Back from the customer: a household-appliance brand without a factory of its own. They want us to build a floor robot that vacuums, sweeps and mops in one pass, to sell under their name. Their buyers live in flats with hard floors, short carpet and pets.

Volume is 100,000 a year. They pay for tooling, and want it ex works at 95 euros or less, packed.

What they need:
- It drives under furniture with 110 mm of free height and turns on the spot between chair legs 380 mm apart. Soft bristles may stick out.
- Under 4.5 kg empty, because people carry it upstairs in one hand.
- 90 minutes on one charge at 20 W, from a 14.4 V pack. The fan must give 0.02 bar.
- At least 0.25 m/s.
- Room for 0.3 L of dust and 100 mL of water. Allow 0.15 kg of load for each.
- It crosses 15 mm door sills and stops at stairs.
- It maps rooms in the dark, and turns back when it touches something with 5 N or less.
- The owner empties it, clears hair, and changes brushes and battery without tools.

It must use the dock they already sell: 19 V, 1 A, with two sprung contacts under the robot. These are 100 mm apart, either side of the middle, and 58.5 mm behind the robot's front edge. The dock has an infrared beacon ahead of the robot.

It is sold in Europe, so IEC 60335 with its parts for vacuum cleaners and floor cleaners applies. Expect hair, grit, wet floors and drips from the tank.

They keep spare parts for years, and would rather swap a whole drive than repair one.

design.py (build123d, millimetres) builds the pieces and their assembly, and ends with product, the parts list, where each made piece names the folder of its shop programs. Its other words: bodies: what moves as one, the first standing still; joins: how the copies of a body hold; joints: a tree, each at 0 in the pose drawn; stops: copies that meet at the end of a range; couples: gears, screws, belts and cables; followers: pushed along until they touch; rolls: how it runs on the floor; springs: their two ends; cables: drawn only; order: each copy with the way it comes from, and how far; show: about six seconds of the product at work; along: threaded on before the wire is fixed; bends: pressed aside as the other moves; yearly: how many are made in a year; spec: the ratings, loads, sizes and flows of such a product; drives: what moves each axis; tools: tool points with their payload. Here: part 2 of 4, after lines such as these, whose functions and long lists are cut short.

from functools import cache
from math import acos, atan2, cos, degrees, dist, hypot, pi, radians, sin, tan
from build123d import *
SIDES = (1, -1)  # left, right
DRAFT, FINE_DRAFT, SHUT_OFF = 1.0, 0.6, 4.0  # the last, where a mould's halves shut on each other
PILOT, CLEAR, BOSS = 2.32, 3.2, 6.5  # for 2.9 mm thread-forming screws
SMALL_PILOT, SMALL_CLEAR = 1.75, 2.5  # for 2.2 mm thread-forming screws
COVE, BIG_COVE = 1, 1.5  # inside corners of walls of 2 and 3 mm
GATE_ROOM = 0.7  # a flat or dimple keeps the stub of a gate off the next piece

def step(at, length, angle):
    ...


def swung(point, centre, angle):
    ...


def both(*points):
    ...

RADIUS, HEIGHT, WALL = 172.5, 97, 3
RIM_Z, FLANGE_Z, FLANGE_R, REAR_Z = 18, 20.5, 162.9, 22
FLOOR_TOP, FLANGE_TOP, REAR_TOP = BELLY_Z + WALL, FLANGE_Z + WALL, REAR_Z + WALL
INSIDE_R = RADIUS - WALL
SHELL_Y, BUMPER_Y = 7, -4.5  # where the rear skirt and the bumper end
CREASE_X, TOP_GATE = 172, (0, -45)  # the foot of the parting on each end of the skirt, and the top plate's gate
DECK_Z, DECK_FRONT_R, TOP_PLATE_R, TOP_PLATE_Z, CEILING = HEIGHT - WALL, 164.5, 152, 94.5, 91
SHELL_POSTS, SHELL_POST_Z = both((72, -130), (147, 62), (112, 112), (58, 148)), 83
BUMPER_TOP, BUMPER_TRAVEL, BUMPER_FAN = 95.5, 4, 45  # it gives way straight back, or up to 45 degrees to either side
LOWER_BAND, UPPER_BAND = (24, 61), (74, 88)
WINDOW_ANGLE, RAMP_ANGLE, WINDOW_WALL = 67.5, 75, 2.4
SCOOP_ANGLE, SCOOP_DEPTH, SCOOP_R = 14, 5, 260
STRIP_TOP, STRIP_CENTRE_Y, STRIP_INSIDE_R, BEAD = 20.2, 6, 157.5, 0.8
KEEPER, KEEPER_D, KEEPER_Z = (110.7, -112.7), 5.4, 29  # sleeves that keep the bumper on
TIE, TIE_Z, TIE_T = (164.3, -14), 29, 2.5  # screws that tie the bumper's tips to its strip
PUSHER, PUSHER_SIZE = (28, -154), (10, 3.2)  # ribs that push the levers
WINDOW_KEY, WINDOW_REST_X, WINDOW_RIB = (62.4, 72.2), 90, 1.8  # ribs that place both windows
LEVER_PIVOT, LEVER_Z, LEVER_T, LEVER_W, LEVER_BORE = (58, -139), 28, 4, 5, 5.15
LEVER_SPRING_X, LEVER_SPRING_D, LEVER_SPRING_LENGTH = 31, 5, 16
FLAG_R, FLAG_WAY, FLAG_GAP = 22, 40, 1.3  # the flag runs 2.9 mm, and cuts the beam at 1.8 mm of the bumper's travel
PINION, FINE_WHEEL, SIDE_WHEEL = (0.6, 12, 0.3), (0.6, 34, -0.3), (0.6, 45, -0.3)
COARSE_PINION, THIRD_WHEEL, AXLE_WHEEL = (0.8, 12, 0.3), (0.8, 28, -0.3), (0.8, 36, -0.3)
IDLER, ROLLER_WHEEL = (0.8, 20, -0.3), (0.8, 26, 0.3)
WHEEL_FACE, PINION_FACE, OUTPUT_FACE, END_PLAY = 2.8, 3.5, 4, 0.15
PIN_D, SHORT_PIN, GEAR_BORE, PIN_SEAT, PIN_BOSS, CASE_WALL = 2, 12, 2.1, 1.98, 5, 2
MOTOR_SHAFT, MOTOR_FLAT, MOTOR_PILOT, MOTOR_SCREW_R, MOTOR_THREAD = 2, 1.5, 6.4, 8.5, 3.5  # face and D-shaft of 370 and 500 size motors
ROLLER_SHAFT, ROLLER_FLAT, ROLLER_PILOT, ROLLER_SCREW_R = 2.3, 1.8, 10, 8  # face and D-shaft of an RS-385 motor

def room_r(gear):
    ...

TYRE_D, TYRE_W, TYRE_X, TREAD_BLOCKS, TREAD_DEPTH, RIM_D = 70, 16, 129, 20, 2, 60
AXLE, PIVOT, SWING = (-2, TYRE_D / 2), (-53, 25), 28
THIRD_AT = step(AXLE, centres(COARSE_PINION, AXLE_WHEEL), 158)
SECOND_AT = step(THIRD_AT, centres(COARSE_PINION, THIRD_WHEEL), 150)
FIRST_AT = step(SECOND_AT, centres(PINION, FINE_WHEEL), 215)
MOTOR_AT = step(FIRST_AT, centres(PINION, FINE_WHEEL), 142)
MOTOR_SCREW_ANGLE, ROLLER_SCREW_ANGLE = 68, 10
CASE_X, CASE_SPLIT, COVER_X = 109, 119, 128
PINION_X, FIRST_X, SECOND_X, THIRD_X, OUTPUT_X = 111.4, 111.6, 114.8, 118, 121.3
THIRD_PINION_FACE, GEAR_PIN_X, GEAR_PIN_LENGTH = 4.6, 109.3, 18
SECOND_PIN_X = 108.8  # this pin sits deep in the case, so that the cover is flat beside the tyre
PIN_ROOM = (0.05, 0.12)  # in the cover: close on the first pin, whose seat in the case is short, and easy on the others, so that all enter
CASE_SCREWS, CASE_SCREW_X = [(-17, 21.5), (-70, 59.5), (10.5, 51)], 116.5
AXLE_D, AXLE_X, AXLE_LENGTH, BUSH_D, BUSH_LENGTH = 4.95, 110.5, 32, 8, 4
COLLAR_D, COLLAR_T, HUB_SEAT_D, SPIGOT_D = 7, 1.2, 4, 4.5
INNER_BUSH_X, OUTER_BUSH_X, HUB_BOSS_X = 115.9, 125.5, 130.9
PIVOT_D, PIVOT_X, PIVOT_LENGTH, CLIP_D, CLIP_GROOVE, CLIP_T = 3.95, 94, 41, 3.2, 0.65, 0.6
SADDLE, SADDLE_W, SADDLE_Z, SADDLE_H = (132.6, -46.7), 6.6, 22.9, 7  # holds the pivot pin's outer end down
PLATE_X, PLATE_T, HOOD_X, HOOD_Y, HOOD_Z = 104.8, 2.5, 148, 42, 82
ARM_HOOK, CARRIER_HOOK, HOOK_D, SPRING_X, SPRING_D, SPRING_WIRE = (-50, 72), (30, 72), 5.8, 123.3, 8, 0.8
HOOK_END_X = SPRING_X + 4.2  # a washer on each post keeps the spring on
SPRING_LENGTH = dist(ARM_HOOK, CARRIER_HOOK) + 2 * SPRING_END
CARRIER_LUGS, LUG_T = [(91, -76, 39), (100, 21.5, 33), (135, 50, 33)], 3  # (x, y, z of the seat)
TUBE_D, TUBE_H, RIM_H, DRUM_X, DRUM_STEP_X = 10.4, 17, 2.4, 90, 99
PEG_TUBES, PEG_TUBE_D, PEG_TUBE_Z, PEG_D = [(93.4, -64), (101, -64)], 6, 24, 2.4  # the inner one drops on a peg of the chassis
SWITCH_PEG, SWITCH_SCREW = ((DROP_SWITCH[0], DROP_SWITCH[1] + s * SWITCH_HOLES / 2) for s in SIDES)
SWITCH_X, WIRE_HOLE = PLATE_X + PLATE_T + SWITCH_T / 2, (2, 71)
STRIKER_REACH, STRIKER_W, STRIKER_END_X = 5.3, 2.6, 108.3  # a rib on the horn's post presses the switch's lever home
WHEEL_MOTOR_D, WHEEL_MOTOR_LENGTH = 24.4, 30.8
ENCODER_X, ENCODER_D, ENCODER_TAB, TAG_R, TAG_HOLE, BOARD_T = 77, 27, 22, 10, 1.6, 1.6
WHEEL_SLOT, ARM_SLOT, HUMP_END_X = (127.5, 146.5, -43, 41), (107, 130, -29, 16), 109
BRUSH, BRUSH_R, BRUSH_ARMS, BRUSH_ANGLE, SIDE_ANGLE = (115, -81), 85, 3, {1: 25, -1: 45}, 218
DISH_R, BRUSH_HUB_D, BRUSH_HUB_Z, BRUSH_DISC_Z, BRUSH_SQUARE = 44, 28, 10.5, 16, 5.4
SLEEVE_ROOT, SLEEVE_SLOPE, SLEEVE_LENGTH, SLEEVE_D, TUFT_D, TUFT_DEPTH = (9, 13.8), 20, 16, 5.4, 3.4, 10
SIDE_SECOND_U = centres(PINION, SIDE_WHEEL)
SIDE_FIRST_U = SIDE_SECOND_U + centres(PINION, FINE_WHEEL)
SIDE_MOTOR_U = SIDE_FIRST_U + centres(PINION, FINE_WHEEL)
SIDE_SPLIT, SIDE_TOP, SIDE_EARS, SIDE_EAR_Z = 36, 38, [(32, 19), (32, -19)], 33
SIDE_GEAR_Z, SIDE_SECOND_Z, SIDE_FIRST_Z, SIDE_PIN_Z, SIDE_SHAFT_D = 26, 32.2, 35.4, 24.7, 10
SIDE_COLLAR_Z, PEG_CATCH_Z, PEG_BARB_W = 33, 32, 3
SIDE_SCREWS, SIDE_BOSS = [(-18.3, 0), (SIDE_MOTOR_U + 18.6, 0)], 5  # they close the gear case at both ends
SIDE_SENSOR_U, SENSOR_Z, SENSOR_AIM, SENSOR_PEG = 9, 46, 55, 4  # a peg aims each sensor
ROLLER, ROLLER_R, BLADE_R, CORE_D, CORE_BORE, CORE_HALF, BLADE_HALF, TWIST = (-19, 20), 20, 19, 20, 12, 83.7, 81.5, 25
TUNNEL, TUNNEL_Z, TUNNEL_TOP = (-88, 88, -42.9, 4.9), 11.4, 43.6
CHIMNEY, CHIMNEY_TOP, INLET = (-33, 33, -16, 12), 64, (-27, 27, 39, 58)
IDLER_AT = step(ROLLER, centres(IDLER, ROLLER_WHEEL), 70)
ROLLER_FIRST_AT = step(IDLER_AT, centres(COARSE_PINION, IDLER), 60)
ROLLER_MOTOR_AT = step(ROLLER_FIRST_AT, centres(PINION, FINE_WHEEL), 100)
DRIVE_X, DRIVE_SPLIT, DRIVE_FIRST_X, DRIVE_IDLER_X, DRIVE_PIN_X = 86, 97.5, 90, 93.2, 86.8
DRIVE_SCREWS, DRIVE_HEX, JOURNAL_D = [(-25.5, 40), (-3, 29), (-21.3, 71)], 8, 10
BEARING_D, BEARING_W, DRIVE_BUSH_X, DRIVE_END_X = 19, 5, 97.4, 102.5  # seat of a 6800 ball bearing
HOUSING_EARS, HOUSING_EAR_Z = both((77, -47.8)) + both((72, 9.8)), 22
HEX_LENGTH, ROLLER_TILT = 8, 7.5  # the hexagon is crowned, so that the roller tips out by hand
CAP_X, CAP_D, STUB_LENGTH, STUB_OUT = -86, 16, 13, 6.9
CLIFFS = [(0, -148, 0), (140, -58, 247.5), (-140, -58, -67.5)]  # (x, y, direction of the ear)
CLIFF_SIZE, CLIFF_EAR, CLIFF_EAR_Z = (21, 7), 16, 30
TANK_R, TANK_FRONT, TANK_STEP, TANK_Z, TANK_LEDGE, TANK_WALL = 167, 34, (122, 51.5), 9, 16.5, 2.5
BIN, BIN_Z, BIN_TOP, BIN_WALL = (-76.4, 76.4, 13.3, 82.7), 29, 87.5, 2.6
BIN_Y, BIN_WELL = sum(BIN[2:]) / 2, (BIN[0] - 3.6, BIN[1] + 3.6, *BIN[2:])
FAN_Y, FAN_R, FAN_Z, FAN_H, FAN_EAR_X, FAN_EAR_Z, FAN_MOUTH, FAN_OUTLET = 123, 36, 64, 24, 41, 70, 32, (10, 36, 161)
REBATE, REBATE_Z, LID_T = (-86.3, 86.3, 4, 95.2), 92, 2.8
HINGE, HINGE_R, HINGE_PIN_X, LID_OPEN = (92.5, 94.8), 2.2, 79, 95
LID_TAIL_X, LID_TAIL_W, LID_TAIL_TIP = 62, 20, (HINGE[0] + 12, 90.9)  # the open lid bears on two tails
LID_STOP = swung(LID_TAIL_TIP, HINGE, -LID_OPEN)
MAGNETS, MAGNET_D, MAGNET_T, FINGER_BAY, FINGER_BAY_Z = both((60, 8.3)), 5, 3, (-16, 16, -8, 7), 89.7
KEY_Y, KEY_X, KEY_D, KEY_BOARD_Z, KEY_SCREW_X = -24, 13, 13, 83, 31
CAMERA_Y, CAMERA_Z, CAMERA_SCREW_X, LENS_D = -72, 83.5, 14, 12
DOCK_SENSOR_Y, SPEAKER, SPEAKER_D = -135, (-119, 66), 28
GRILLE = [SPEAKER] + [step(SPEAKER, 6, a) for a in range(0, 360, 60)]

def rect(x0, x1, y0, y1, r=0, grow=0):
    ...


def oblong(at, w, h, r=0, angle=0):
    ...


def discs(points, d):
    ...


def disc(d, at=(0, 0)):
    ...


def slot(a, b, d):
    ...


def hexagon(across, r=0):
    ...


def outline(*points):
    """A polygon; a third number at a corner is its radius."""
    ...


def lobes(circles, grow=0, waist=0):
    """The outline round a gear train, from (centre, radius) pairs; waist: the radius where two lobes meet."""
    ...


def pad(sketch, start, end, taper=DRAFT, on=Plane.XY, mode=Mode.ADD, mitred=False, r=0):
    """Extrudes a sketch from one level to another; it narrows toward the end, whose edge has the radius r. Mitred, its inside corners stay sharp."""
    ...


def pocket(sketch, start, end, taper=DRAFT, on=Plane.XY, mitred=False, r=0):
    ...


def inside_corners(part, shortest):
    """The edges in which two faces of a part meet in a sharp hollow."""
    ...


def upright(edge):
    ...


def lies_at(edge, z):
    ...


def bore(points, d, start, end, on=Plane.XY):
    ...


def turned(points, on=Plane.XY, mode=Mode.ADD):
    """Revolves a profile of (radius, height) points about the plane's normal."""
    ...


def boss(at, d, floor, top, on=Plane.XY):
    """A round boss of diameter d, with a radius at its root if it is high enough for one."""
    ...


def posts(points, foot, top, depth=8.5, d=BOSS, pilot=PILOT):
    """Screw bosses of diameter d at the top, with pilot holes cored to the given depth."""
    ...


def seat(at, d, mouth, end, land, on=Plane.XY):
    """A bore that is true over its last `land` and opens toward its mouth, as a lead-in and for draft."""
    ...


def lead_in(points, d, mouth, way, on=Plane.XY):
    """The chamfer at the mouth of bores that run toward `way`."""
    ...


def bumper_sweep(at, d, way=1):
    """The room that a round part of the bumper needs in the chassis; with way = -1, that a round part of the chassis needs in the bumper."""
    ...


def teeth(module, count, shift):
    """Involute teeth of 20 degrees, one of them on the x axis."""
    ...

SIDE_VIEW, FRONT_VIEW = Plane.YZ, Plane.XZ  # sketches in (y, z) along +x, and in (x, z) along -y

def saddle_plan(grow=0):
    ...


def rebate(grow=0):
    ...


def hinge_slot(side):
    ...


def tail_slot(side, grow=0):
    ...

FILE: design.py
def make_top_shell():
    lean = (HEIGHT - RIM_Z) * tan(radians(FINE_DRAFT))
    with BuildPart() as room:
        turned([(0, 0), (INSIDE_R, 0), (INSIDE_R, RIM_Z), (INSIDE_R - lean, DECK_Z), (TOP_PLATE_R + WALL, DECK_Z), (TOP_PLATE_R + WALL - 0.5, CEILING), (0, CEILING)])
        for s in SIDES:
            pocket(rect(s * 150.5, s * 190, -20, SHELL_Y + 4), DECK_Z, FLANGE_TOP + 1, FINE_DRAFT)
        pocket(rebate(2.5), HEIGHT, REBATE_Z - 2.8)
        pocket(rect(*BIN_WELL, 5, 3.9), REBATE_Z, BIN_TOP)
    with BuildPart() as p:
        turned([(0, RIM_Z), (RADIUS, RIM_Z), (RADIUS - lean, HEIGHT, 2), (0, HEIGHT)])
        pocket(outline((-200, RIM_Z), (SHELL_Y, RIM_Z), (SHELL_Y - lean, HEIGHT), (-200, HEIGHT)), -200, 200, 0, SIDE_VIEW)
        # each end of the skirt is bevelled outside a leaning crease, along which its mould parts
        run = (HEIGHT - RIM_Z) * tan(radians(SHUT_OFF))
        for s in SIDES:
            bevel = outline((-s * run / 4, -lean / 2), (2 * s * run, 4 * lean), (2 * s * run, -lean / 2))
            loft([Pos(s * CREASE_X, SHELL_Y, RIM_Z) * bevel, Pos(s * (CREASE_X - run), SHELL_Y - lean, HEIGHT) * bevel], ruled=True, mode=Mode.SUBTRACT)
        turned([(0, CEILING), (TOP_PLATE_R + WALL + 1, CEILING), (TOP_PLATE_R + WALL + 1, DECK_Z), (DECK_FRONT_R, DECK_Z), (DECK_FRONT_R - 0.1, HEIGHT, 1.2), (0, HEIGHT)])
        pad(rebate(2.5), DECK_Z, REBATE_Z - 2.8)
        add(room.part, mode=Mode.SUBTRACT)
        fillet(inside_corners(p.part, 10).filter_by(upright), 2)
        fillet([e for e in inside_corners(p.part, 0.1) if lies_at(e, DECK_Z) and hypot(*tuple(e @ 0.5)[:2]) > DECK_FRONT_R + 1], BIG_COVE)
        pad(rect(*FINGER_BAY, 5, 2.7), CEILING + 0.5, FINGER_BAY_Z - 2.7)
        pad(discs(MAGNETS, MAGNET_D + 3.4), REBATE_Z - 1, BIN_TOP - 0.4)
        for s in SIDES:
            pad(rect(s * (LID_TAIL_X - 12), s * (LID_TAIL_X + 12), BIN[3] + 1.4, LID_STOP[0] + 0.06), REBATE_Z - 2.5, LID_STOP[1] - 1.2, FINE_DRAFT)
        pocket(rect(-200, 200, TANK_STEP[1] - 2, 200), RIM_Z, REAR_Z, SHUT_OFF)  # the skirt steps up over the tank
        # ribs and bosses under the deck
        for x in (-100, -50, 50, 100):
            pad(rect(x - 1, x + 1, -110, -2 if abs(x) < 90 else 105), CEILING + 1, CEILING - 5, FINE_DRAFT)
        for y, half in ((-92, 118), (-46, 143)):
            pad(rect(-half, half, y - 1, y + 1), CEILING + 1, CEILING - 5, FINE_DRAFT)
        posts(SHELL_POSTS, DECK_Z + 0.3, SHELL_POST_Z, 9)
        posts(both((KEY_SCREW_X, KEY_Y)), CEILING + 1, KEY_BOARD_Z + BOARD_T, 6.5, 5, SMALL_PILOT)
        posts(both((CAMERA_SCREW_X, CAMERA_Y)), CEILING + 1, CAMERA_Z + BOARD_T, 6.5, 5, SMALL_PILOT)
        pad(disc(SPEAKER_D + 3, SPEAKER) - disc(SPEAKER_D + 0.1, SPEAKER), CEILING, CEILING - 2.5, 0)
        pocket(disc(20, SPEAKER), TOP_PLATE_Z, CEILING)
        # the top plate's seat, the lid's rebate and the bin's well
        pocket(disc(2 * TOP_PLATE_R + 0.4), HEIGHT, TOP_PLATE_Z)
        pocket(disc(12, TOP_GATE), TOP_PLATE_Z, TOP_PLATE_Z - GATE_ROOM, 45)
        pocket(rebate(), HEIGHT, REBATE_Z)
        pocket(rect(*BIN_WELL, 5, 1.2), REBATE_Z, BIN_TOP - 1)
        pocket(rect(*FINGER_BAY, 5), TOP_PLATE_Z, FINGER_BAY_Z)
        bore(MAGNETS, MAGNET_D + 0.1, REBATE_Z, REBATE_Z - MAGNET_T - 0.05)
        for s in SIDES:
            pocket(tail_slot(s), TOP_PLATE_Z, REBATE_Z - 2.8)
            pocket(hinge_slot(s), HINGE[1] - 1.05, HEIGHT, 0)
        pocket(discs(both((KEY_X, KEY_Y)), KEY_D + 1), TOP_PLATE_Z, CEILING)
        pocket(disc(LENS_D + 0.5, (0, CAMERA_Y)), TOP_PLATE_Z, CEILING)
        for z in range(FAN_Z + 3, FAN_Z + FAN_H - 1, 5):
            pocket(rect(FAN_OUTLET[0] - 4, FAN_OUTLET[1] + 4, z, z + 2.6, 1), -RADIUS - 1, -FAN_OUTLET[2], DRAFT, FRONT_VIEW)
    return p.part


def make_top_plate():
    with BuildPart() as p:
        pad(disc(2 * TOP_PLATE_R), TOP_PLATE_Z, HEIGHT)
        pocket(rebate(), TOP_PLATE_Z, HEIGHT, 0)
        for s in SIDES:
            pocket(hinge_slot(s), TOP_PLATE_Z, HINGE[1] + 1.05, 0)
        bore(both((KEY_X, KEY_Y)), KEY_D + 0.5, TOP_PLATE_Z, HEIGHT)
        bore([(0, CAMERA_Y)], LENS_D + 0.3, TOP_PLATE_Z, HEIGHT)
        bore(GRILLE, 3, TOP_PLATE_Z, HEIGHT)
        pocket(disc(24, (0, CAMERA_Y)), HEIGHT, HEIGHT - 1.2, 70)
        pocket(rect(*FINGER_BAY, 5), TOP_PLATE_Z, HEIGHT, 0)
    return p.part


def make_lid():
    x, front, (y, z) = REBATE[1] - 0.4, REBATE[2] + 0.4, HINGE
    with BuildPart() as p:
        side = [(front, HEIGHT - LID_T), (y - HINGE_R, HEIGHT - LID_T), (y - HINGE_R + 0.3, z - HINGE_R, 0.8), (y + HINGE_R, z - HINGE_R, HINGE_R - 0.1),
                (y + HINGE_R, HEIGHT, HINGE_R - 0.1), (front, HEIGHT)]
        pad(outline(*side), -x, x, 0, SIDE_VIEW)
        pad(outline((-x, front, 9.6), (x, front, 9.6), (x, 100), (-x, 100)), REBATE_Z, HEIGHT, 0, mode=Mode.INTERSECT)
        for s in SIDES:
            pad(rect(s * (x - 3.2), s * (x - 1.6), front + 12, y - 8), HEIGHT - 1, REBATE_Z, FINE_DRAFT)
            pad(rect(s * (LID_TAIL_X - LID_TAIL_W / 2), s * (LID_TAIL_X + LID_TAIL_W / 2), y - HINGE_R - 0.5, LID_TAIL_TIP[0] + 0.03), HEIGHT - LID_T, LID_TAIL_TIP[1], FINE_DRAFT)
            bore([HINGE], PIN_SEAT, s * HINGE_PIN_X, s * x, SIDE_VIEW)
        pad(rect(-x + 12, x - 12, front + 3, front + 4.6), HEIGHT - 1, REBATE_Z, FINE_DRAFT)
        pad(discs(MAGNETS, MAGNET_D + 2.6), HEIGHT - 1, REBATE_Z, FINE_DRAFT)
        bore(MAGNETS, MAGNET_D + 0.1, REBATE_Z, REBATE_Z + MAGNET_T + 0.05)
    return p.part


def make_keypad():
    top = CEILING - KEY_BOARD_Z - BOARD_T
    with BuildPart() as p:
        pad(oblong((0, 0), 2 * KEY_X + 24, 22, 4), 0, top)
        pad(discs(both((KEY_X, 0)), KEY_D), top, top + HEIGHT - CEILING)
        pocket(oblong((0, 0), 2 * KEY_X + 21, 19, 2.5), 0, top - 1)
        pocket(discs(both((KEY_X, 0)), KEY_D - 3), top - 1, top + 4)
        pad(discs(both((KEY_X, 0)), 3.5), top + 4, top - 1)
    return p.part


# Bumper

def band(z0, z1, half_angle, r0, r1, corner, flare):
    """A strip of the rim about the front, with round corners; its edges flare for draft."""
    with BuildPart() as p:
        revolve(Rot(0, 0, -90 - half_angle) * (Plane.XZ * outline((r0, z0 + flare), (r1, z0 - flare), (r1, z1 + flare), (r0, z1 - flare))), Axis.Z, 2 * half_angle)
        fillet([e for e in p.edges().filter_by(GeomType.LINE) if abs((e @ 0).Z - (e @ 1).Z) < 2], corner)
    return p.part


def make_bumper():
    with BuildPart() as p:
        turned([(INSIDE_R - BEAD, RIM_Z), (RADIUS, RIM_Z + 0.5, 0.8), (RADIUS, BUMPER_TOP - 0.5, 1.2), (INSIDE_R + 0.3, BUMPER_TOP),
                (INSIDE_R + 0.3, UPPER_BAND[1] + 3), (INSIDE_R, UPPER_BAND[1] + 2.9), (INSIDE_R + 0.02, RIM_Z + 0.8), (INSIDE_R - BEAD, RIM_Z + 0.7)], Plane.XY.rotated((0, 0, 90)))
        pocket(rect(-200, 200, BUMPER_Y, 200), 0, HEIGHT, 0)
        with BuildPart():  # the lip under the deck ends short of the tips
            turned([(INSIDE_R + 1, DECK_Z), (163.5, DECK_Z - 0.7), (163.5, DECK_Z - 2), (INSIDE_R + 1, DECK_Z - 2.7)], Plane.XY.rotated((0, 0, 90)))
            pocket(rect(-200, 200, -20, 200), 0, HEIGHT, 0)
        with BuildPart():  # a shelf at each tip is screwed to the strip
            for s in SIDES:
                pad(rect(s * (TIE[0] - 3.5), s * 180, TIE_Z, TIE_Z + TIE_T, 0, 46 * tan(radians(FINE_DRAFT))), 46 - TIE[1], -5 - TIE[1], FINE_DRAFT, FRONT_VIEW)
            pad(disc(2 * INSIDE_R + 1), 0, HEIGHT, 0, mode=Mode.INTERSECT)
            bore(both(TIE), SMALL_CLEAR, TIE_Z - 1, TIE_Z + TIE_T + 1)
        for (z0, z1), corner in ((LOWER_BAND, 8), (UPPER_BAND, 5)):
            add(band(z0, z1, WINDOW_ANGLE, INSIDE_R - 1, RADIUS + 1, corner, 0.25), mode=Mode.SUBTRACT)
            # each band runs out in a ramp
            length = radians(RAMP_ANGLE - WINDOW_ANGLE) * RADIUS
            for s in SIDES:
                end = step((0, 0), RADIUS - 0.3, -90 + s * RAMP_ANGLE)
                out = Vector(*step((0, 0), 1, -90 + s * (RAMP_ANGLE - 6.8)))
                ramp = Plane(Vector(*end), x_dir=Vector(0, 0, 1).cross(out), z_dir=out)
                pocket(rect(0, -s * (length + 2 * corner + 2), z0 - 0.9, z1 + 0.9, corner), 8, 0, 5, ramp)
        # a key and two rests place the windows
        for x, (z0, z1) in ((0, WINDOW_KEY), *[(s * WINDOW_REST_X, (LOWER_BAND[1] + 3.05, UPPER_BAND[0] - 3.55)) for s in SIDES]):
            wall = (INSIDE_R ** 2 - x ** 2) ** 0.5
            pad(rect(x - WINDOW_RIB / 2, x + WINDOW_RIB / 2, z0, z1), wall + 1, wall - 2, DRAFT, FRONT_VIEW)
    return p.part


def window(z0, z1, floor):
    """A tinted strip behind one band, with a scoop on each side of the middle."""
    with BuildPart() as p:
        add(band(z0 - 3.4, z1 + 2.9, WINDOW_ANGLE + 2, INSIDE_R - WINDOW_WALL, INSIDE_R, 4, 0.05))
        for grow, mode in ((WINDOW_WALL, Mode.ADD), (0, Mode.SUBTRACT)):
            for s in SIDES:
                with BuildPart(mode=Mode.PRIVATE) as scoop:
                    centre = step((0, 0), INSIDE_R - SCOOP_DEPTH + SCOOP_R, -90 + s * SCOOP_ANGLE)
                    r = SCOOP_R + grow
                    turned([(r - 12, floor - grow - 0.3), (r, floor - grow + 0.3), (r, z1 + grow - 0.3), (r - 12, z1 + grow + 0.3)], Plane.XY.shift_origin((*centre, 0)))
                    pad(disc(2 * (INSIDE_R + 0.5 - grow / 2)), 0, HEIGHT, 0, mode=Mode.INTERSECT)
                add(scoop.part, mode=mode)
        pocket(rect(-WINDOW_RIB / 2, WINDOW_RIB / 2, *WINDOW_KEY, 0, 0.1), RADIUS, INSIDE_R - 5, 0, FRONT_VIEW)
    return p.part


def make_lower_window():
    return window(*LOWER_BAND, LOWER_BAND[0] + 2.5)


def make_upper_window():
    return window(*UPPER_BAND, UPPER_BAND[0])


def make_bumper_strip():
    with BuildPart() as p:
        turned([(140, RIM_Z), (INSIDE_R - BEAD - 0.1, RIM_Z), (INSIDE_R - BEAD - 0.1, RIM_Z + 0.8), (INSIDE_R - 0.05, RIM_Z + 0.8), (INSIDE_R - 0.05, RIM_Z + 1.3), (INSIDE_R - BEAD - 0.1, STRIP_TOP), (140, STRIP_TOP)])
        pocket(rect(-200, 200, BUMPER_Y, 200), 0, 30, 0)
        pocket(rect(-30, 30, -RADIUS, GATE_ROOM - INSIDE_R), 0, 30, 0)  # the gate's flat
        bore([(0, STRIP_CENTRE_Y)], 2 * STRIP_INSIDE_R, 0, 30)
        # it keeps clear of the brushes, screw tubes and cliff sensors over its travel
        for at, d in zip(both(BRUSH) + SHELL_POSTS[:2], (32, 32, 13.6, 13.6)):
            pocket(bumper_sweep(at, d, -1), 0, 30, 0)
        for x, y, angle in CLIFFS[1:]:
            pocket(oblong((x, y - 1), CLIFF_SIZE[0] + 8, CLIFF_SIZE[1] + 8, 3, angle), 0, 30, 0)
        for half, reach in ((21, 8), (29, 3.8)):
            pocket(rect(-half, half, CLIFFS[0][1] - reach, 0, 0.8), 0, 30, 0)
        for s in SIDES:
            pocket(rect(s * 130, s * (WHEEL_SLOT[1] + 6), WHEEL_SLOT[2] - 7.2, 0, 4), 0, 30, 0)
            pad(oblong((s * PUSHER[0], PUSHER[1]), *PUSHER_SIZE, 0.8), STRIP_TOP - 1, LEVER_Z + LEVER_T + 1, FINE_DRAFT)
        posts(both(KEEPER), STRIP_TOP, KEEPER_Z + 0.1, 8.8, KEEPER_D - 0.2, SMALL_PILOT)
        pad(discs(both(TIE), 5.4), STRIP_TOP, TIE_Z, FINE_DRAFT)
        pocket(discs(both(TIE), SMALL_PILOT), TIE_Z, TIE_Z - 8, FINE_DRAFT)
    return p.part


def make_bumper_lever():
    nose = (PUSHER[0] - LEVER_PIVOT[0], PUSHER[1] + 1.5 + LEVER_W / 2 - LEVER_PIVOT[1])
    beam = step((0, 0), FLAG_R, FLAG_WAY + 90)
    heel, tip = step(beam, -8, FLAG_WAY), step(beam, -FLAG_GAP - 0.8, FLAG_WAY)
    with BuildPart() as p:
        for end in (LEVER_T / 2, -LEVER_T / 2):
            pad(disc(9), 0, end, 0)
            pad(slot((0, 0), (nose[0] - 0.5, 0), LEVER_W), 0, end, 0)
            pad(slot((nose[0], 0), nose, LEVER_W), 0, end, 0)
            pad(slot((heel[0], 0), heel, 1.8), 0, end, 0)
            pad(slot(heel, tip, 1.6), 0, end, 0)  # the flag
            pad(oblong((LEVER_SPRING_X - LEVER_PIVOT[0], 3.5), 2.4, 4), 0, end / 2, 0)  # the spring's spigot
        bore([(0, 0)], LEVER_BORE, -LEVER_T, LEVER_T)
    return p.part


def coil(outer, wire, length):
    with BuildPart() as p:
        pad(disc(outer), 0, length, 0)
        bore([(0, 0)], outer - 2 * wire, 0, length)
    return p.part


def make_lever_spring():
    return coil(LEVER_SPRING_D, 0.4, LEVER_SPRING_LENGTH)


# Gears

def cluster(wheel, pinion, pinion_face=PINION_FACE):
    with BuildPart() as p:
        extrude(teeth(*wheel), WHEEL_FACE)
        extrude(teeth(*pinion), WHEEL_FACE + pinion_face)
        bore([(0, 0)], GEAR_BORE, 0, WHEEL_FACE + pinion_face)
    return p.part


def motor_pinion(shaft, flat):
    """It is pressed on up to the end of the shaft's flat."""
    with BuildPart() as p:
        extrude(teeth(*PINION), PINION_FACE - 0.3)
        pocket(disc(shaft - 0.06) & rect(-2, flat - shaft / 2 - 0.03, -2, 2), 0, PINION_FACE, 0)
        lead_in([(0, 0)], shaft - 0.06, 0, 1)
    return p.part


def make_pinion():
    return motor_pinion(MOTOR_SHAFT, MOTOR_FLAT)


def make_roller_pinion():
    return motor_pinion(ROLLER_SHAFT, ROLLER_FLAT)


def make_first_gear():
    return cluster(FINE_WHEEL, PINION)


def make_second_gear():
    return cluster(FINE_WHEEL, COARSE_PINION)


def make_third_gear():
    return cluster(THIRD_WHEEL, COARSE_PINION, THIRD_PINION_FACE)


def make_axle_gear():
    with BuildPart() as p:
        extrude(teeth(*AXLE_WHEEL), OUTPUT_FACE)
        bore([(0, 0)], AXLE_D - 0.06, 0, OUTPUT_FACE)
        lead_in([(0, 0)], AXLE_D - 0.06, 0, 1)
    return p.part


def make_idler_gear():
    with BuildPart() as p:
        extrude(teeth(*IDLER), PINION_FACE)
        bore([(0, 0)], GEAR_BORE, 0, PINION_FACE)
    return p.part


def make_roller_gear():
    inner, foot = DRIVE_X + CASE_WALL - DRIVE_IDLER_X, DRIVE_BUSH_X + BUSH_LENGTH - 0.2 - STUB_LENGTH - DRIVE_IDLER_X
    with BuildPart() as p:
        extrude(teeth(*ROLLER_WHEEL), OUTPUT_FACE)
        pad(disc(JOURNAL_D + 2.4), 0, inner + BEARING_W, 0)  # bears on the bearing's inner ring
        pad(disc(JOURNAL_D + 0.06), 0, inner + 2.2, 0)
        pad(disc(JOURNAL_D + 0.06), inner + 2.2, inner)
        pad(disc(JOURNAL_D - 0.1), inner, inner - 2.6, 5)
        pad(hexagon(DRIVE_HEX + 0.06), inner - 2.6, inner - 5.4, FINE_DRAFT)
        pad(hexagon(DRIVE_HEX), inner - 5.4, inner - HEX_LENGTH, ROLLER_TILT + 1.5)
        seat((0, 0), AXLE_D - 0.08, OUTPUT_FACE, foot, 4.5)
        lead_in([(0, 0)], AXLE_D, OUTPUT_FACE, -1)
        pocket(disc(3.6), foot, inner - HEX_LENGTH + 2)
    return p.part

def make_brush_gear():
    foot, collar, ledge, top = (z - SIDE_GEAR_Z for z in (FLANGE_Z, SIDE_COLLAR_Z, PEG_CATCH_Z, SIDE_TOP - 0.5))
    with BuildPart() as p:
        extrude(teeth(*SIDE_WHEEL), WHEEL_FACE + 0.2)
        pad(disc(SIDE_SHAFT_D), foot, top, 0)
        pad(disc(SIDE_SHAFT_D + 1.6), WHEEL_FACE, collar, FINE_DRAFT)
        # the brush's peg drives in the square and snaps over the ledge
        pocket(oblong((0, 0), BRUSH_SQUARE + 0.2, BRUSH_SQUARE + 0.2, 0.8), foot, ledge, FINE_DRAFT)
        pocket(disc(7.5), top, ledge, FINE_DRAFT)
    return p.part


# Wheel modules

def arm_room():
    return [(MOTOR_AT, 12), (FIRST_AT, room_r(FINE_WHEEL)), (SECOND_AT, room_r(FINE_WHEEL)), (THIRD_AT, room_r(THIRD_WHEEL)),
            (AXLE, room_r(AXLE_WHEEL)), ((-47, 32), 7), ((-33, 38), 7)]


def arm_pins():
    """Each gear's pin, the x of its foot, and the x at which the gear begins and ends."""
    return [(FIRST_AT, CASE_X + 0.8, FIRST_X, FIRST_X + WHEEL_FACE + PINION_FACE), (SECOND_AT, SECOND_PIN_X, SECOND_X, SECOND_X + WHEEL_FACE + PINION_FACE),
            (THIRD_AT, GEAR_PIN_X, THIRD_X, THIRD_X + WHEEL_FACE + THIRD_PINION_FACE)]


def motor_screws(at, angle, r=MOTOR_SCREW_R):
    return [step(at, s * r, angle) for s in SIDES]


def arm_half(face):
    """The shell that the gear case and its cover have in common, from the split to their outer face."""
    floor = face + (CASE_WALL if face < CASE_SPLIT else -CASE_WALL)
    with BuildPart() as p:
        pad(lobes(arm_room(), CASE_WALL, COVE), CASE_SPLIT, face, on=SIDE_VIEW, mitred=True)
        pad(discs(CASE_SCREWS, 8), CASE_SPLIT, face, on=SIDE_VIEW)
        pocket(lobes(arm_room(), 0, COVE), CASE_SPLIT, floor, on=SIDE_VIEW, mitred=True, r=COVE)
        pad(disc(10.5, PIVOT), CASE_SPLIT, face, on=SIDE_VIEW)
        seat(PIVOT, PIVOT_D + 0.15, CASE_SPLIT, face, 2.9, SIDE_VIEW)
    return p.part


@cache
def make_left_gear_case():
    floor = CASE_X + CASE_WALL
    with BuildPart() as p:
        add(arm_half(CASE_X))
        # the horn, whose post takes the spring on one side and runs in the carrier's slot on the other
        y, z = ARM_HOOK
        pad(outline((y - 13, z - 11), (y + 9, z - 14), (y + 3, z + 4.5, 3), (y - 3, z + 4.5, 3)) - lobes(arm_room(), 1), CASE_SPLIT, CASE_SPLIT - 3, 0, SIDE_VIEW)
        pad(disc(HOOK_D + 0.1, ARM_HOOK), CASE_SPLIT, HOOK_END_X, FINE_DRAFT, SIDE_VIEW)
        pad(disc(HOOK_D + 0.2, ARM_HOOK), CASE_SPLIT - 3, PLATE_X, FINE_DRAFT, SIDE_VIEW)
        pad(slot(ARM_HOOK, step(ARM_HOOK, STRIKER_REACH - STRIKER_W / 2, SWING), STRIKER_W), CASE_SPLIT, STRIKER_END_X, FINE_DRAFT, SIDE_VIEW)
        pocket(disc(3, ARM_HOOK), PLATE_X, CASE_SPLIT - 1, FINE_DRAFT, SIDE_VIEW)
        bore([ARM_HOOK], SMALL_PILOT, HOOK_END_X, HOOK_END_X - 6.7, SIDE_VIEW)
        pad(discs([SECOND_AT, THIRD_AT], 6), CASE_X, CASE_X - 1, on=SIDE_VIEW)
        pad(disc(10, AXLE), CASE_X, CASE_X - 0.6, on=SIDE_VIEW)
        for at, foot, start, _ in arm_pins():
            boss(at, PIN_BOSS, floor, start - END_PLAY, SIDE_VIEW)
            bore([at], PIN_SEAT, foot, start, SIDE_VIEW)
            lead_in([at], PIN_SEAT, start - END_PLAY, -1, SIDE_VIEW)
        boss(AXLE, 12, floor, INNER_BUSH_X + BUSH_LENGTH, SIDE_VIEW)
        bore([AXLE], BUSH_D - 0.04, INNER_BUSH_X, OUTPUT_X, SIDE_VIEW)
        lead_in([AXLE], BUSH_D - 0.04, INNER_BUSH_X + BUSH_LENGTH, -1, SIDE_VIEW)
        pocket(disc(6.4, AXLE), INNER_BUSH_X, AXLE_X - END_PLAY, on=SIDE_VIEW)  # its floor, on the anvil, backs the axle while the hub is pressed on
        pad(discs(CASE_SCREWS[:2], SPIGOT_D), CASE_SPLIT, CASE_SPLIT + 1, 5, SIDE_VIEW)  # two spigots locate the cover
        bore([MOTOR_AT], MOTOR_PILOT + 0.1, CASE_X, floor, SIDE_VIEW)
        bore(motor_screws(MOTOR_AT, MOTOR_SCREW_ANGLE), 2.7, CASE_X, floor, SIDE_VIEW)
        pocket(discs(CASE_SCREWS, 5), CASE_X, CASE_SCREW_X, on=SIDE_VIEW)
        bore(CASE_SCREWS, SMALL_CLEAR, CASE_X, CASE_SPLIT + 1, SIDE_VIEW)
    return p.part


@cache
def make_left_gear_cover():
    floor = COVER_X - CASE_WALL
    with BuildPart() as p:
        add(arm_half(COVER_X))
        for at, foot, _, end in arm_pins():
            if at != SECOND_AT:
                pad(disc(6, at), COVER_X, foot + GEAR_PIN_LENGTH + 1.3, on=SIDE_VIEW)
            boss(at, PIN_BOSS, floor, end + END_PLAY, SIDE_VIEW)
            d = PIN_D + PIN_ROOM[at != FIRST_AT]
            seat(at, d, end - 1.5, foot + GEAR_PIN_LENGTH + 0.2, 2.9, SIDE_VIEW)
            lead_in([at], d + 0.05, end + END_PLAY, 1, SIDE_VIEW)
        # the bush is pressed in from inside, up to a lip
        pad(disc(12, AXLE), floor, OUTER_BUSH_X, 0, SIDE_VIEW)
        boss(AXLE, 12, COVER_X, HUB_BOSS_X - 0.3, SIDE_VIEW)
        bore([AXLE], BUSH_D - 0.04, OUTER_BUSH_X, OUTER_BUSH_X + BUSH_LENGTH, SIDE_VIEW)
        bore([AXLE], AXLE_D + 0.8, OUTER_BUSH_X, HUB_BOSS_X, SIDE_VIEW)
        lead_in([AXLE], BUSH_D - 0.04, OUTER_BUSH_X, 1, SIDE_VIEW)
        pocket(discs(CASE_SCREWS[:2], SPIGOT_D + 0.1), CASE_SPLIT, CASE_SPLIT + 1.2, 5, SIDE_VIEW)
        pocket(discs(CASE_SCREWS, SMALL_PILOT), CASE_SPLIT, COVER_X - 1.2, FINE_DRAFT, SIDE_VIEW)
    return p.part


def swept(point, d, ends=0):
    """The slot that a round part of the arm needs over the whole swing."""
    with BuildSketch() as s:
        SlotArc(Edge.make_three_point_arc(*[Vector(*swung(point, PIVOT, -a)) for a in (ends, SWING / 2, SWING - ends)]), d)
    return s.sketch


def wire_clip(at, angle):
    """A C that holds a lead, open toward an angle."""
    return disc(7.4, at) - disc(4, at) - oblong(step(at, 3, angle), 4, 2, 0, angle)


@cache
def make_left_carrier():
    inside = PLATE_X + PLATE_T
    with BuildPart() as p:
        pad(outline((-60, 20, 5), (-45, 18, 4), (-36, 40, 3), (8, 44, 3), (14, 27, 2), (HOOD_Y, 27), (HOOD_Y, HOOD_Z, 12), (-58, HOOD_Z, 6), (-64, 44)), PLATE_X, inside, 0, SIDE_VIEW)
        # the drum round the motor, and the hood over the wheel
        pad(swept(MOTOR_AT, WHEEL_MOTOR_D + 6.4), inside, DRUM_X, FINE_DRAFT, SIDE_VIEW)
        pad(swept(MOTOR_AT, WHEEL_MOTOR_D + 8.4), inside, DRUM_STEP_X, FINE_DRAFT, SIDE_VIEW)
        pad(outline((-24, HOOD_Z), (-24, HOOD_Z - 2.7), (HOOD_Y - 2.7, HOOD_Z - 2.7, 9.3), (HOOD_Y - 2.7, 27), (HOOD_Y, 27), (HOOD_Y, HOOD_Z, 12)), inside, HOOD_X, FINE_DRAFT, SIDE_VIEW)
        fillet([e for e in inside_corners(p.part, 10) if e.center().X > inside - 0.1], PLATE_T / 2)
        pad(disc(11, PIVOT), PLATE_X, PIVOT_X, on=SIDE_VIEW)
        pad(disc(9, PIVOT), inside, CASE_X - END_PLAY, 0, SIDE_VIEW)
        # two webs tie the pivot's boss to the drum, and a rim runs round the horn's slot
        for foot, top in (((-56.5, 27), (-61.8, 40)), ((-49.5, 26), (-39.5, 36))):
            pad(slot(foot, top, 2.6), PLATE_X, PIVOT_X + 0.5, FINE_DRAFT, SIDE_VIEW)
        pad(swept(ARM_HOOK, HOOK_D + 6, 0.27), PLATE_X, PLATE_X - RIM_H, FINE_DRAFT, SIDE_VIEW)
        # clips for leads on the drum and the top edge, a loop beside the spring's post, and two tubes under the drum
        pad(wire_clip(step(MOTOR_AT, 18.4, 165), 165), inside, PLATE_X - 2, FINE_DRAFT, SIDE_VIEW)
        for y, angle in ((-53, 150), (-36, 30)):
            pad(wire_clip((y, HOOD_Z + 2.2), angle), PLATE_X, inside, 0, SIDE_VIEW)
        loop = (CARRIER_HOOK[0] - 16, HOOD_Z + 2.2), (CARRIER_HOOK[0] - 4, HOOD_Z + 2.2)
        pad(slot(*loop, 8.4) - slot(*loop, 4), PLATE_X, inside, 0, SIDE_VIEW)
        pad(discs(PEG_TUBES, PEG_TUBE_D), PEG_TUBE_Z + 17, PEG_TUBE_Z, FINE_DRAFT)
        pocket(discs(PEG_TUBES, PEG_D + 0.3), PEG_TUBE_Z, PEG_TUBE_Z + 8, FINE_DRAFT)
        # a screw tube on the inner face, and a lug at each end
        x, y, z = CARRIER_LUGS[1]
        with BuildPart() as tube:
            pad(rect(y - TUBE_D / 2, y + TUBE_D / 2, z, z + TUBE_H, 0, (inside - x) * tan(radians(FINE_DRAFT))), inside, x - TUBE_D / 2, FINE_DRAFT, SIDE_VIEW)
            fillet(tube.faces().sort_by(Axis.X)[0].edges().filter_by(Axis.Z), TUBE_D / 2 - 0.4)
            pocket(disc(6.6, (x, y)), z + TUBE_H + 0.3, z + LUG_T, FINE_DRAFT)
            bore([(x, y)], CLEAR, z - 0.3, z + LUG_T)
        for (x, y, z), root, reach in zip(CARRIER_LUGS[::2], (inside, PLATE_X), (14, -9.5)):
            grow = abs(x - root) * tan(radians(FINE_DRAFT))
            pad(rect(y + reach, y - (4 if reach > 0 else -4.5), z, z + LUG_T, 0, grow), root, x + (5 if x > root else -5), FINE_DRAFT, SIDE_VIEW)
            bore([(x, y)], CLEAR, z - 0.3, z + LUG_T + 0.3)
        fillet([e for e in inside_corners(p.part, 25) if e.center().Y > HOOD_Y - 1], PLATE_T / 2)
        pocket(swept(MOTOR_AT, WHEEL_MOTOR_D + 2), inside, 85, FINE_DRAFT, SIDE_VIEW)
        pocket(swept(ARM_HOOK, HOOK_D + 0.8, 0.27), PLATE_X - RIM_H, PLATE_X, DRAFT, SIDE_VIEW)
        pocket(swept(ARM_HOOK, HOOK_D + 0.4, 0.27), PLATE_X, inside, 0, SIDE_VIEW)
        seat(PIVOT, PIVOT_D - 0.08, PIVOT_X, PIVOT_X + 9, 2.9, SIDE_VIEW)
        seat(PIVOT, PIVOT_D - 0.08, CASE_X, PIVOT_X + 9, 0.1, SIDE_VIEW)
        # the spring's post, which a web ties to the hood, and the drop switch's peg and boss
        pad(disc(9, CARRIER_HOOK), inside, SPRING_X - SPRING_D / 2 - 0.3, 3, SIDE_VIEW)
        pad(rect(CARRIER_HOOK[0], HOOD_Y - 1.5, CARRIER_HOOK[1] - 0.9, CARRIER_HOOK[1] + 0.9), inside, SPRING_X - SPRING_D / 2 - 0.6, FINE_DRAFT, SIDE_VIEW)
        pad(disc(HOOK_D + 0.1, CARRIER_HOOK), SPRING_X - 5, HOOK_END_X, FINE_DRAFT, SIDE_VIEW)
        pocket(disc(4, CARRIER_HOOK), PLATE_X, SPRING_X - 6, DRAFT, SIDE_VIEW)
        bore([CARRIER_HOOK], SMALL_PILOT, HOOK_END_X, HOOK_END_X - 6.7, SIDE_VIEW)
        pad(disc(2.3, SWITCH_PEG), inside, inside + 3, 0, SIDE_VIEW)
        pad(disc(5, SWITCH_SCREW), PLATE_X, PLATE_X - 4.4, on=SIDE_VIEW)
        bore([SWITCH_SCREW], SMALL_PILOT, PLATE_X - 4.4, inside, SIDE_VIEW)
        bore([WIRE_HOLE], 6, PLATE_X, inside, SIDE_VIEW)
    return p.part


def make_pivot_saddle():
    pin, r = (PIVOT[0] - SADDLE[1], PIVOT[1] - SADDLE_Z - 0.07), PIVOT_D / 2 + 0.07
    with BuildPart() as p:
        pad(saddle_plan(), 0, SADDLE_H, FINE_DRAFT)
        pocket(slot(pin, (pin[0], -r), 2 * r), -SADDLE_W, SADDLE_W, 0, SIDE_VIEW)
        seat((0, 0), CLEAR, 0, SADDLE_H, 2.9)
    return p.part


def other_hand(part):
    with BuildPart() as p:
        add(part)
        mirror(about=Plane.YZ, mode=Mode.REPLACE)
    return p.part


def make_right_gear_case():
    return other_hand(make_left_gear_case())


def make_right_gear_cover():
    return other_hand(make_left_gear_cover())


def make_right_carrier():
    return other_hand(make_left_carrier())


def make_wheel_hub():
    web, foot = TYRE_W - 3.2, HUB_BOSS_X - TYRE_X
    with BuildPart() as p:
        pad(disc(RIM_D), 0, TYRE_W, FINE_DRAFT)
        with BuildPart(mode=Mode.SUBTRACT) as room:  # six cells between rim, boss and spokes
            pad(disc(RIM_D - 6), 0, web)
            pocket(disc(10), web, foot)
            for angle in range(0, 180, 60):
                pocket(oblong((0, 0), RIM_D - 3, 1.7, 0, angle), web, 4)
            fillet([e for e in room.edges() if e.bounding_box().max.Z > web - 0.1 and (e.bounding_box().min.Z > 3 or e.geom_type != GeomType.LINE)], COVE)
        pocket(disc(RIM_D - 12), TYRE_W, TYRE_W - 0.6, 40)
        seat((0, 0), HUB_SEAT_D - 0.08, foot, AXLE_X + AXLE_LENGTH - TYRE_X, 4.5)
        lead_in([(0, 0)], HUB_SEAT_D, foot, 1)
    return p.part


def make_tyre():
    pitch = 360 / TREAD_BLOCKS
    with BuildPart() as p:
        for end, turn in ((0, 0), (TYRE_W, pitch / 2)):
            with BuildSketch(mode=Mode.PRIVATE) as row:
                Circle(TYRE_D / 2)
                with PolarLocations(TYRE_D / 2, TREAD_BLOCKS, turn):
                    Rectangle(2 * TREAD_DEPTH, 4.4, mode=Mode.SUBTRACT)
            pad(row.sketch, TYRE_W / 2, end, mitred=True)
        pocket(disc(RIM_D), 0, TYRE_W, FINE_DRAFT)
    return p.part


def shaft_profile(length):
    r = AXLE_D / 2
    return [(0, 0), (r - 0.4, 0), (r, 0.4), (r, length - 0.4), (r - 0.4, length), (0, length)]


def axle_profile():
    """The gear is pressed up to a collar. The hub's seat is thin enough to pass the outer bush with its knurl."""
    r, end, collar, neck = AXLE_D / 2, HUB_SEAT_D / 2, OUTPUT_X - AXLE_X, HUB_BOSS_X - AXLE_X
    return [(0, 0), (r - 0.4, 0), (r, 0.4), (r, collar - COLLAR_T), (COLLAR_D / 2, collar - COLLAR_T), (COLLAR_D / 2, collar), (r, collar),
            (r, neck - 0.9), (end, neck), (end, AXLE_LENGTH - 0.4), (end - 0.4, AXLE_LENGTH), (0, AXLE_LENGTH)]


def make_axle():  # knurled where the gear and the hub sit
    with BuildPart() as p:
        turned(axle_profile())
    return p.part


def grooved_pin(length, groove, head):
    r, neck = PIVOT_D / 2, CLIP_D / 2  # groove for a DIN 6799 3.2 clip
    start = [(0, -1.5), (3.2, -1.5), (3.2, 0), (r, 0)] if head else [(0, 0), (r - 0.3, 0), (r, 0.3)]
    with BuildPart() as p:
        turned(start + [(r, groove), (neck, groove), (neck, groove + CLIP_GROOVE), (r, groove + CLIP_GROOVE), (r, length - 0.3), (r - 0.3, length), (0, length)])
    return p.part


def make_pivot_pin():
    return grooved_pin(PIVOT_LENGTH, COVER_X + END_PLAY - PIVOT_X, True)


def make_suspension_spring():
    r = (SPRING_D - SPRING_WIRE) / 2
    with BuildPart() as p:
        add(Pos(Z=2 * r - 0.6) * coil(SPRING_D, SPRING_WIRE, SPRING_LENGTH - 4 * r + 1.2))
        for z in (r, SPRING_LENGTH - r):  # the loops
            loop = disc(SPRING_D, (0, z)) - disc(SPRING_D - 2 * SPRING_WIRE, (0, z))
            pad(loop & rect(-SPRING_D, SPRING_D, 0, SPRING_LENGTH), -SPRING_WIRE / 2, SPRING_WIRE / 2, 0, FRONT_VIEW)
            pad(oblong((0, z + (r - 0.3) * (1 if z == r else -1)), SPRING_D - 1, 0.5), -SPRING_WIRE / 2, SPRING_WIRE / 2, 0, FRONT_VIEW)
    return p.part


def make_encoder_board():
    with BuildPart() as p:
        with BuildSketch():
            Circle(ENCODER_D / 2)
            with Locations((ENCODER_TAB / 2, 0)):
                Rectangle(ENCODER_TAB, 17)
            Circle(3.5, mode=Mode.SUBTRACT)
            with Locations((0, TAG_R), (0, -TAG_R)):
                Circle(TAG_HOLE / 2, mode=Mode.SUBTRACT)
        extrude(amount=BOARD_T)
    return p.part


# Side brushes

def side_room():
    return [((0, 0), room_r(SIDE_WHEEL))] + [((u, 0), room_r(FINE_WHEEL)) for u in (SIDE_SECOND_U, SIDE_FIRST_U)] + [((SIDE_MOTOR_U, 0), 11.7)]


def side_flange():
    with BuildSketch() as s:
        add(lobes(side_room(), CASE_WALL, COVE))
        add(slot(*SIDE_EARS, 9))
        add(slot(*SIDE_SCREWS, SIDE_BOSS))
    return s.sketch


def side_pins():
    """Each gear's pin, the top of the gear and the foot of the pin."""
    return [((SIDE_SECOND_U, 0), SIDE_SECOND_Z, FLANGE_TOP), ((SIDE_FIRST_U, 0), SIDE_FIRST_Z, SIDE_PIN_Z)]


def make_side_case():
    floor = FLANGE_TOP + CASE_WALL
    with BuildPart() as p:
        pad(side_flange(), SIDE_SPLIT, SIDE_EAR_Z, 0)
        pad(lobes(side_room(), CASE_WALL - 0.05, COVE), SIDE_EAR_Z, FLANGE_TOP, mitred=True)
        pad(discs(SIDE_SCREWS, SIDE_BOSS - 0.1), SIDE_EAR_Z, SIDE_EAR_Z - 2)
        pocket(lobes(side_room(), 0, COVE), SIDE_SPLIT, floor, mitred=True, r=COVE)
        pad(disc(SIDE_SHAFT_D + 4), FLANGE_TOP, FLANGE_Z + 0.3)
        pad(disc(SIDE_SHAFT_D + 4), floor, SIDE_GEAR_Z - END_PLAY)
        seat((0, 0), SIDE_SHAFT_D + 0.2, SIDE_GEAR_Z, FLANGE_Z, 2.9)
        for at, top, foot in side_pins():
            boss(at, PIN_BOSS, floor, top - WHEEL_FACE - PINION_FACE - END_PLAY)
            bore([at], PIN_SEAT, foot, top)
            lead_in([at], PIN_SEAT, top - WHEEL_FACE - PINION_FACE - END_PLAY, -1)
        pocket(discs(SIDE_SCREWS, SMALL_PILOT), SIDE_SPLIT, SIDE_EAR_Z - 2, FINE_DRAFT)
        bore(SIDE_EARS, CLEAR, SIDE_EAR_Z, SIDE_SPLIT)
    return p.part


def make_side_cover():
    with BuildPart() as p:
        pad(side_flange(), SIDE_SPLIT, SIDE_TOP, 0)
        pad(disc(SIDE_SHAFT_D + 4), SIDE_SPLIT, SIDE_COLLAR_Z + END_PLAY)
        seat((0, 0), SIDE_SHAFT_D + 0.2, SIDE_COLLAR_Z, SIDE_TOP, 2.4)
        lead_in([(0, 0)], SIDE_SHAFT_D + 0.2, SIDE_COLLAR_Z + END_PLAY, 1)
        for at, top, foot in side_pins():
            pad(disc(PIN_BOSS, at), SIDE_SPLIT, top + END_PLAY)
            bore([at], PIN_D + 0.05, top, foot + SHORT_PIN + 0.2)
            lead_in([at], PIN_D + 0.05, top + END_PLAY, 1)
        # a cap shuts the bearing, and a rib takes the push of a new brush to the screws
        pad(disc(SIDE_SHAFT_D + 3.6), SIDE_TOP, SIDE_TOP + 4)
        pad(rect(SIDE_SCREWS[0][0] + 3, SIDE_EARS[0][0] - 4, -0.8, 0.8), SIDE_TOP, SIDE_TOP + 4)
        pocket(disc(SIDE_SHAFT_D + 0.2), SIDE_TOP, SIDE_TOP + 2.2)
        posts([step((SIDE_SENSOR_U, 0), SENSOR_PEG, s * (SENSOR_AIM - 90 - SIDE_ANGLE)) for s in SIDES], SIDE_TOP, SENSOR_Z, 2.6, 4, 1.6)
        pad(disc(5.2, (SIDE_SENSOR_U, 0)), SIDE_TOP, SENSOR_Z, FINE_DRAFT)
        pocket(disc(SMALL_PILOT + 0.05, (SIDE_SENSOR_U, 0)), SENSOR_Z, SIDE_TOP, FINE_DRAFT)
        bore(SIDE_SCREWS, SMALL_CLEAR, SIDE_SPLIT, SIDE_TOP)
        bore([(SIDE_MOTOR_U, 0)], MOTOR_PILOT + 0.1, SIDE_SPLIT, SIDE_TOP)
        bore(motor_screws((SIDE_MOTOR_U, 0), 90), 2.7, SIDE_SPLIT, SIDE_TOP)
        bore(SIDE_EARS, CLEAR, SIDE_SPLIT, SIDE_TOP)
    return p.part


def sleeve_plane(angle):
    """The root of one of the hub's sleeves, looking along it."""
    way = Vector(cos(radians(SLEEVE_SLOPE)), 0, -sin(radians(SLEEVE_SLOPE)))
    return Plane(Rot(0, 0, angle) * Location(Plane((SLEEVE_ROOT[0], 0, SLEEVE_ROOT[1]), x_dir=(0, 1, 0), z_dir=way)))


def make_brush_hub(drilled=True):
    top = BRUSH_DISC_Z + 2
    with BuildPart() as p:
        turned([(0, BRUSH_HUB_Z), (10, BRUSH_HUB_Z, 1), (10.6, BRUSH_DISC_Z), (BRUSH_HUB_D / 2, BRUSH_DISC_Z, 0.8), (BRUSH_HUB_D / 2, top), (0, top)])
        for angle in range(0, 360, 360 // BRUSH_ARMS):
            pad(disc(SLEEVE_D), 0, SLEEVE_LENGTH, 0, sleeve_plane(angle))
            pad(oblong(step((0, 0), 11.5, angle), 5.6, SLEEVE_D + 0.4, 0, angle), BRUSH_HUB_Z + 1, top, FINE_DRAFT)
            if drilled:
                bore([(0, 0)], TUFT_D - 0.1, SLEEVE_LENGTH - TUFT_DEPTH, SLEEVE_LENGTH, sleeve_plane(angle))
        pocket(disc(17), top, BRUSH_HUB_Z + 2.2)
        # a split square peg, whose two ramps let go at a pull of about 20 N
        face, tip = BRUSH_SQUARE / 2 - (PEG_CATCH_Z - FLANGE_Z) * tan(radians(FINE_DRAFT)), PEG_CATCH_Z + 2.8
        pad(disc(9), BRUSH_HUB_Z + 2, FLANGE_Z)
        pad(oblong((0, 0), BRUSH_SQUARE, BRUSH_SQUARE, 0.8), FLANGE_Z, tip, FINE_DRAFT)
        for s in SIDES:
            barb = [(face - 0.3, PEG_CATCH_Z - 0.4), (face + 0.55, PEG_CATCH_Z + 0.45), (face + 0.55, PEG_CATCH_Z + 0.9), (face - 0.3, tip - 0.1)]
            pad(outline(*[(s * x, z) for x, z in barb]), -PEG_BARB_W / 2, PEG_BARB_W / 2, 0, FRONT_VIEW)
            pocket(rect(-0.78, 0.78, s * 1, s * 6), FLANGE_Z + 2.5, BRUSH_HUB_Z + 2.2, FINE_DRAFT)
        pocket(rect(-0.93, 0.93, -6, 6), tip, FLANGE_Z + 2.5, FINE_DRAFT)
    return p.part


def make_tuft():
    # The bristles lie flat on the floor; free, they hang 12 mm lower
    fan = [(27, 7.2, 3.6, 3), (34, 4, 4, 2.4), (41, 1.6, 4.6, 1.7), (49, 0.7, 6, 1.1), (58, 0.45, 8.3, 0.8), (72, 0.45, 13, 0.7), (BRUSH_R, 0.45, 19, 0.7)]
    with BuildPart() as p:
        root = sleeve_plane(0)
        pad(disc(TUFT_D), SLEEVE_LENGTH - TUFT_DEPTH, SLEEVE_LENGTH + 1, 0, root)
        sections = [root.offset(SLEEVE_LENGTH + 0.5) * oblong((0, 0), TUFT_D - 0.9, TUFT_D - 1.1)]
        loft(sections + [SIDE_VIEW.offset(r) * oblong((0, z), w, h) for r, z, w, h in fan], ruled=True)
        for k in (-1, 0, 1):
            pocket(outline((66, k * 2.6), (BRUSH_R + 1, k * 4.8 - 0.25), (BRUSH_R + 1, k * 4.8 + 0.25)), 0, 3, 0)
    return p.part


# Roller

ROLLER_MOTOR_SCREWS = motor_screws(ROLLER_MOTOR_AT, ROLLER_SCREW_ANGLE, ROLLER_SCREW_R)


def drive_room():
    return [(ROLLER, room_r(ROLLER_WHEEL) - 0.2), (IDLER_AT, room_r(IDLER)), (ROLLER_FIRST_AT, room_r(FINE_WHEEL)), (ROLLER_MOTOR_AT, 12)]


def drive_outline():
    return lobes([(at, r + 1.5) for at, r in drive_room()] + [(at, 3.2) for at in DRIVE_SCREWS])


def drive_pins():
    return [(ROLLER_FIRST_AT, DRIVE_FIRST_X, DRIVE_FIRST_X + WHEEL_FACE + PINION_FACE), (IDLER_AT, DRIVE_IDLER_X, DRIVE_IDLER_X + PINION_FACE)]


def arch(box, top, inset):
    """A vault along x that is open below."""
    with BuildPart() as p:
        pad(rect(*box, 0, -inset), TUNNEL_Z, top - inset)
        fillet(p.faces().sort_by(Axis.Z)[-1].edges().filter_by(Axis.X), (box[3] - box[2]) / 2 - inset - 1.2)
    return p.part


def motor_wall_draft():
    return outline((DRIVE_X - 1, TUNNEL_TOP + 1), (DRIVE_X, TUNNEL_TOP + 1), (DRIVE_X + 0.4, 80), (DRIVE_X - 1, 80))


def make_roller_housing():
    floor = DRIVE_X + CASE_WALL
    nook = (-94.9, -80, ROLLER[0] - CAP_D / 2 - 2.4, ROLLER[0] + CAP_D / 2 + 2.4)
    with BuildPart() as p:
        add(arch(TUNNEL, TUNNEL_TOP, 0))
        add(arch(nook, ROLLER[1] + CAP_D / 2 + CASE_WALL, 0))
        fillet(inside_corners(p.part, 1), COVE)
        pad(rect(*CHIMNEY, 3), TUNNEL_Z, CHIMNEY_TOP)
        fillet([e for e in p.edges(Select.NEW) if e.bounding_box().max.Z > TUNNEL_Z + 1], COVE)
        for x, y in HOUSING_EARS:
            pad(slot((x, y), (x, ROLLER[0]), 9), HOUSING_EAR_Z, HOUSING_EAR_Z + LUG_T, 0)
        pad(drive_outline(), DRIVE_X, floor, 0, SIDE_VIEW)
        pad(drive_outline(), floor, DRIVE_SPLIT, FINE_DRAFT, SIDE_VIEW, mitred=True)
        with BuildPart(mode=Mode.SUBTRACT):  # the motor's wall has draft, but for a strip under each screw
            pad(motor_wall_draft(), -20, 40, 0, FRONT_VIEW)
            for y, z in ROLLER_MOTOR_SCREWS:
                pocket(rect(y - 2.2, y + 2.2, 0, z + 6), DRIVE_X - 1, floor, 0, SIDE_VIEW)
        with BuildPart(mode=Mode.SUBTRACT) as vault:
            add(arch(TUNNEL, TUNNEL_TOP, CASE_WALL + 0.05))
            fillet([e for e in vault.edges() if abs(e.center().X) > CORE_HALF and e.center().Z > TUNNEL_Z + 1], COVE)
        add(arch(nook, ROLLER[1] + CAP_D / 2 + CASE_WALL, CASE_WALL), mode=Mode.SUBTRACT)
        pocket(rect(*CHIMNEY, 4, -CASE_WALL), TUNNEL_Z, CHIMNEY_TOP - CASE_WALL, r=COVE)
        pocket(rect(*INLET, 3), -CHIMNEY[3] - 1, -CHIMNEY[3] + 4, 0, FRONT_VIEW)
        # the gear case at the left end
        pocket(lobes(drive_room()), DRIVE_SPLIT, floor, FINE_DRAFT, SIDE_VIEW, mitred=True, r=COVE)
        for at, start, _ in drive_pins():
            pad(disc(PIN_BOSS - 1, at), floor, start - END_PLAY, on=SIDE_VIEW)
            bore([at], PIN_SEAT, DRIVE_PIN_X, start, SIDE_VIEW)
            lead_in([at], PIN_SEAT, start - END_PLAY, -1, SIDE_VIEW)
        # a sealed ball bearing shuts the gear case off from the dirt
        pad(disc(BEARING_D + 5.4, ROLLER), floor, floor + BEARING_W - 0.1, on=SIDE_VIEW)
        bore([ROLLER], BEARING_D - 0.04, floor, floor + BEARING_W, SIDE_VIEW)
        lead_in([ROLLER], BEARING_D - 0.04, floor + BEARING_W - 0.1, -1, SIDE_VIEW)
        bore([ROLLER], BEARING_D - 2.6, floor - 0.4, floor, SIDE_VIEW)
        bore([ROLLER], JOURNAL_D + 0.6, DRIVE_X - 2, floor, SIDE_VIEW)
        bore([ROLLER_MOTOR_AT], ROLLER_PILOT + 0.1, DRIVE_X, floor, SIDE_VIEW)
        bore(ROLLER_MOTOR_SCREWS, 2.7, DRIVE_X, floor, SIDE_VIEW)
        pocket(discs(DRIVE_SCREWS, SMALL_PILOT), DRIVE_SPLIT, floor + 0.5, FINE_DRAFT, SIDE_VIEW)
        bore(HOUSING_EARS, CLEAR, HOUSING_EAR_Z, HOUSING_EAR_Z + LUG_T)
    return p.part


def make_roller_drive_cover():
    with BuildPart() as p:
        pad(drive_outline(), DRIVE_SPLIT, DRIVE_SPLIT + CASE_WALL + 0.5, 0, SIDE_VIEW)
        for at, _, end in drive_pins():
            pad(disc(PIN_BOSS, at), DRIVE_SPLIT, end + END_PLAY, on=SIDE_VIEW)
            bore([at], PIN_D + 0.05, end, DRIVE_PIN_X + SHORT_PIN + 0.2, SIDE_VIEW)
            lead_in([at], PIN_D + 0.05, end + END_PLAY, 1, SIDE_VIEW)
        pad(disc(BUSH_D + 4, ROLLER), DRIVE_SPLIT + 2, DRIVE_END_X, on=SIDE_VIEW)
        bore([ROLLER], BUSH_D - 0.04, DRIVE_SPLIT, DRIVE_BUSH_X + BUSH_LENGTH, SIDE_VIEW)
        lead_in([ROLLER], BUSH_D - 0.04, DRIVE_SPLIT, 1, SIDE_VIEW)
        bore(DRIVE_SCREWS, SMALL_CLEAR, DRIVE_SPLIT, DRIVE_SPLIT + 3, SIDE_VIEW)
    return p.part
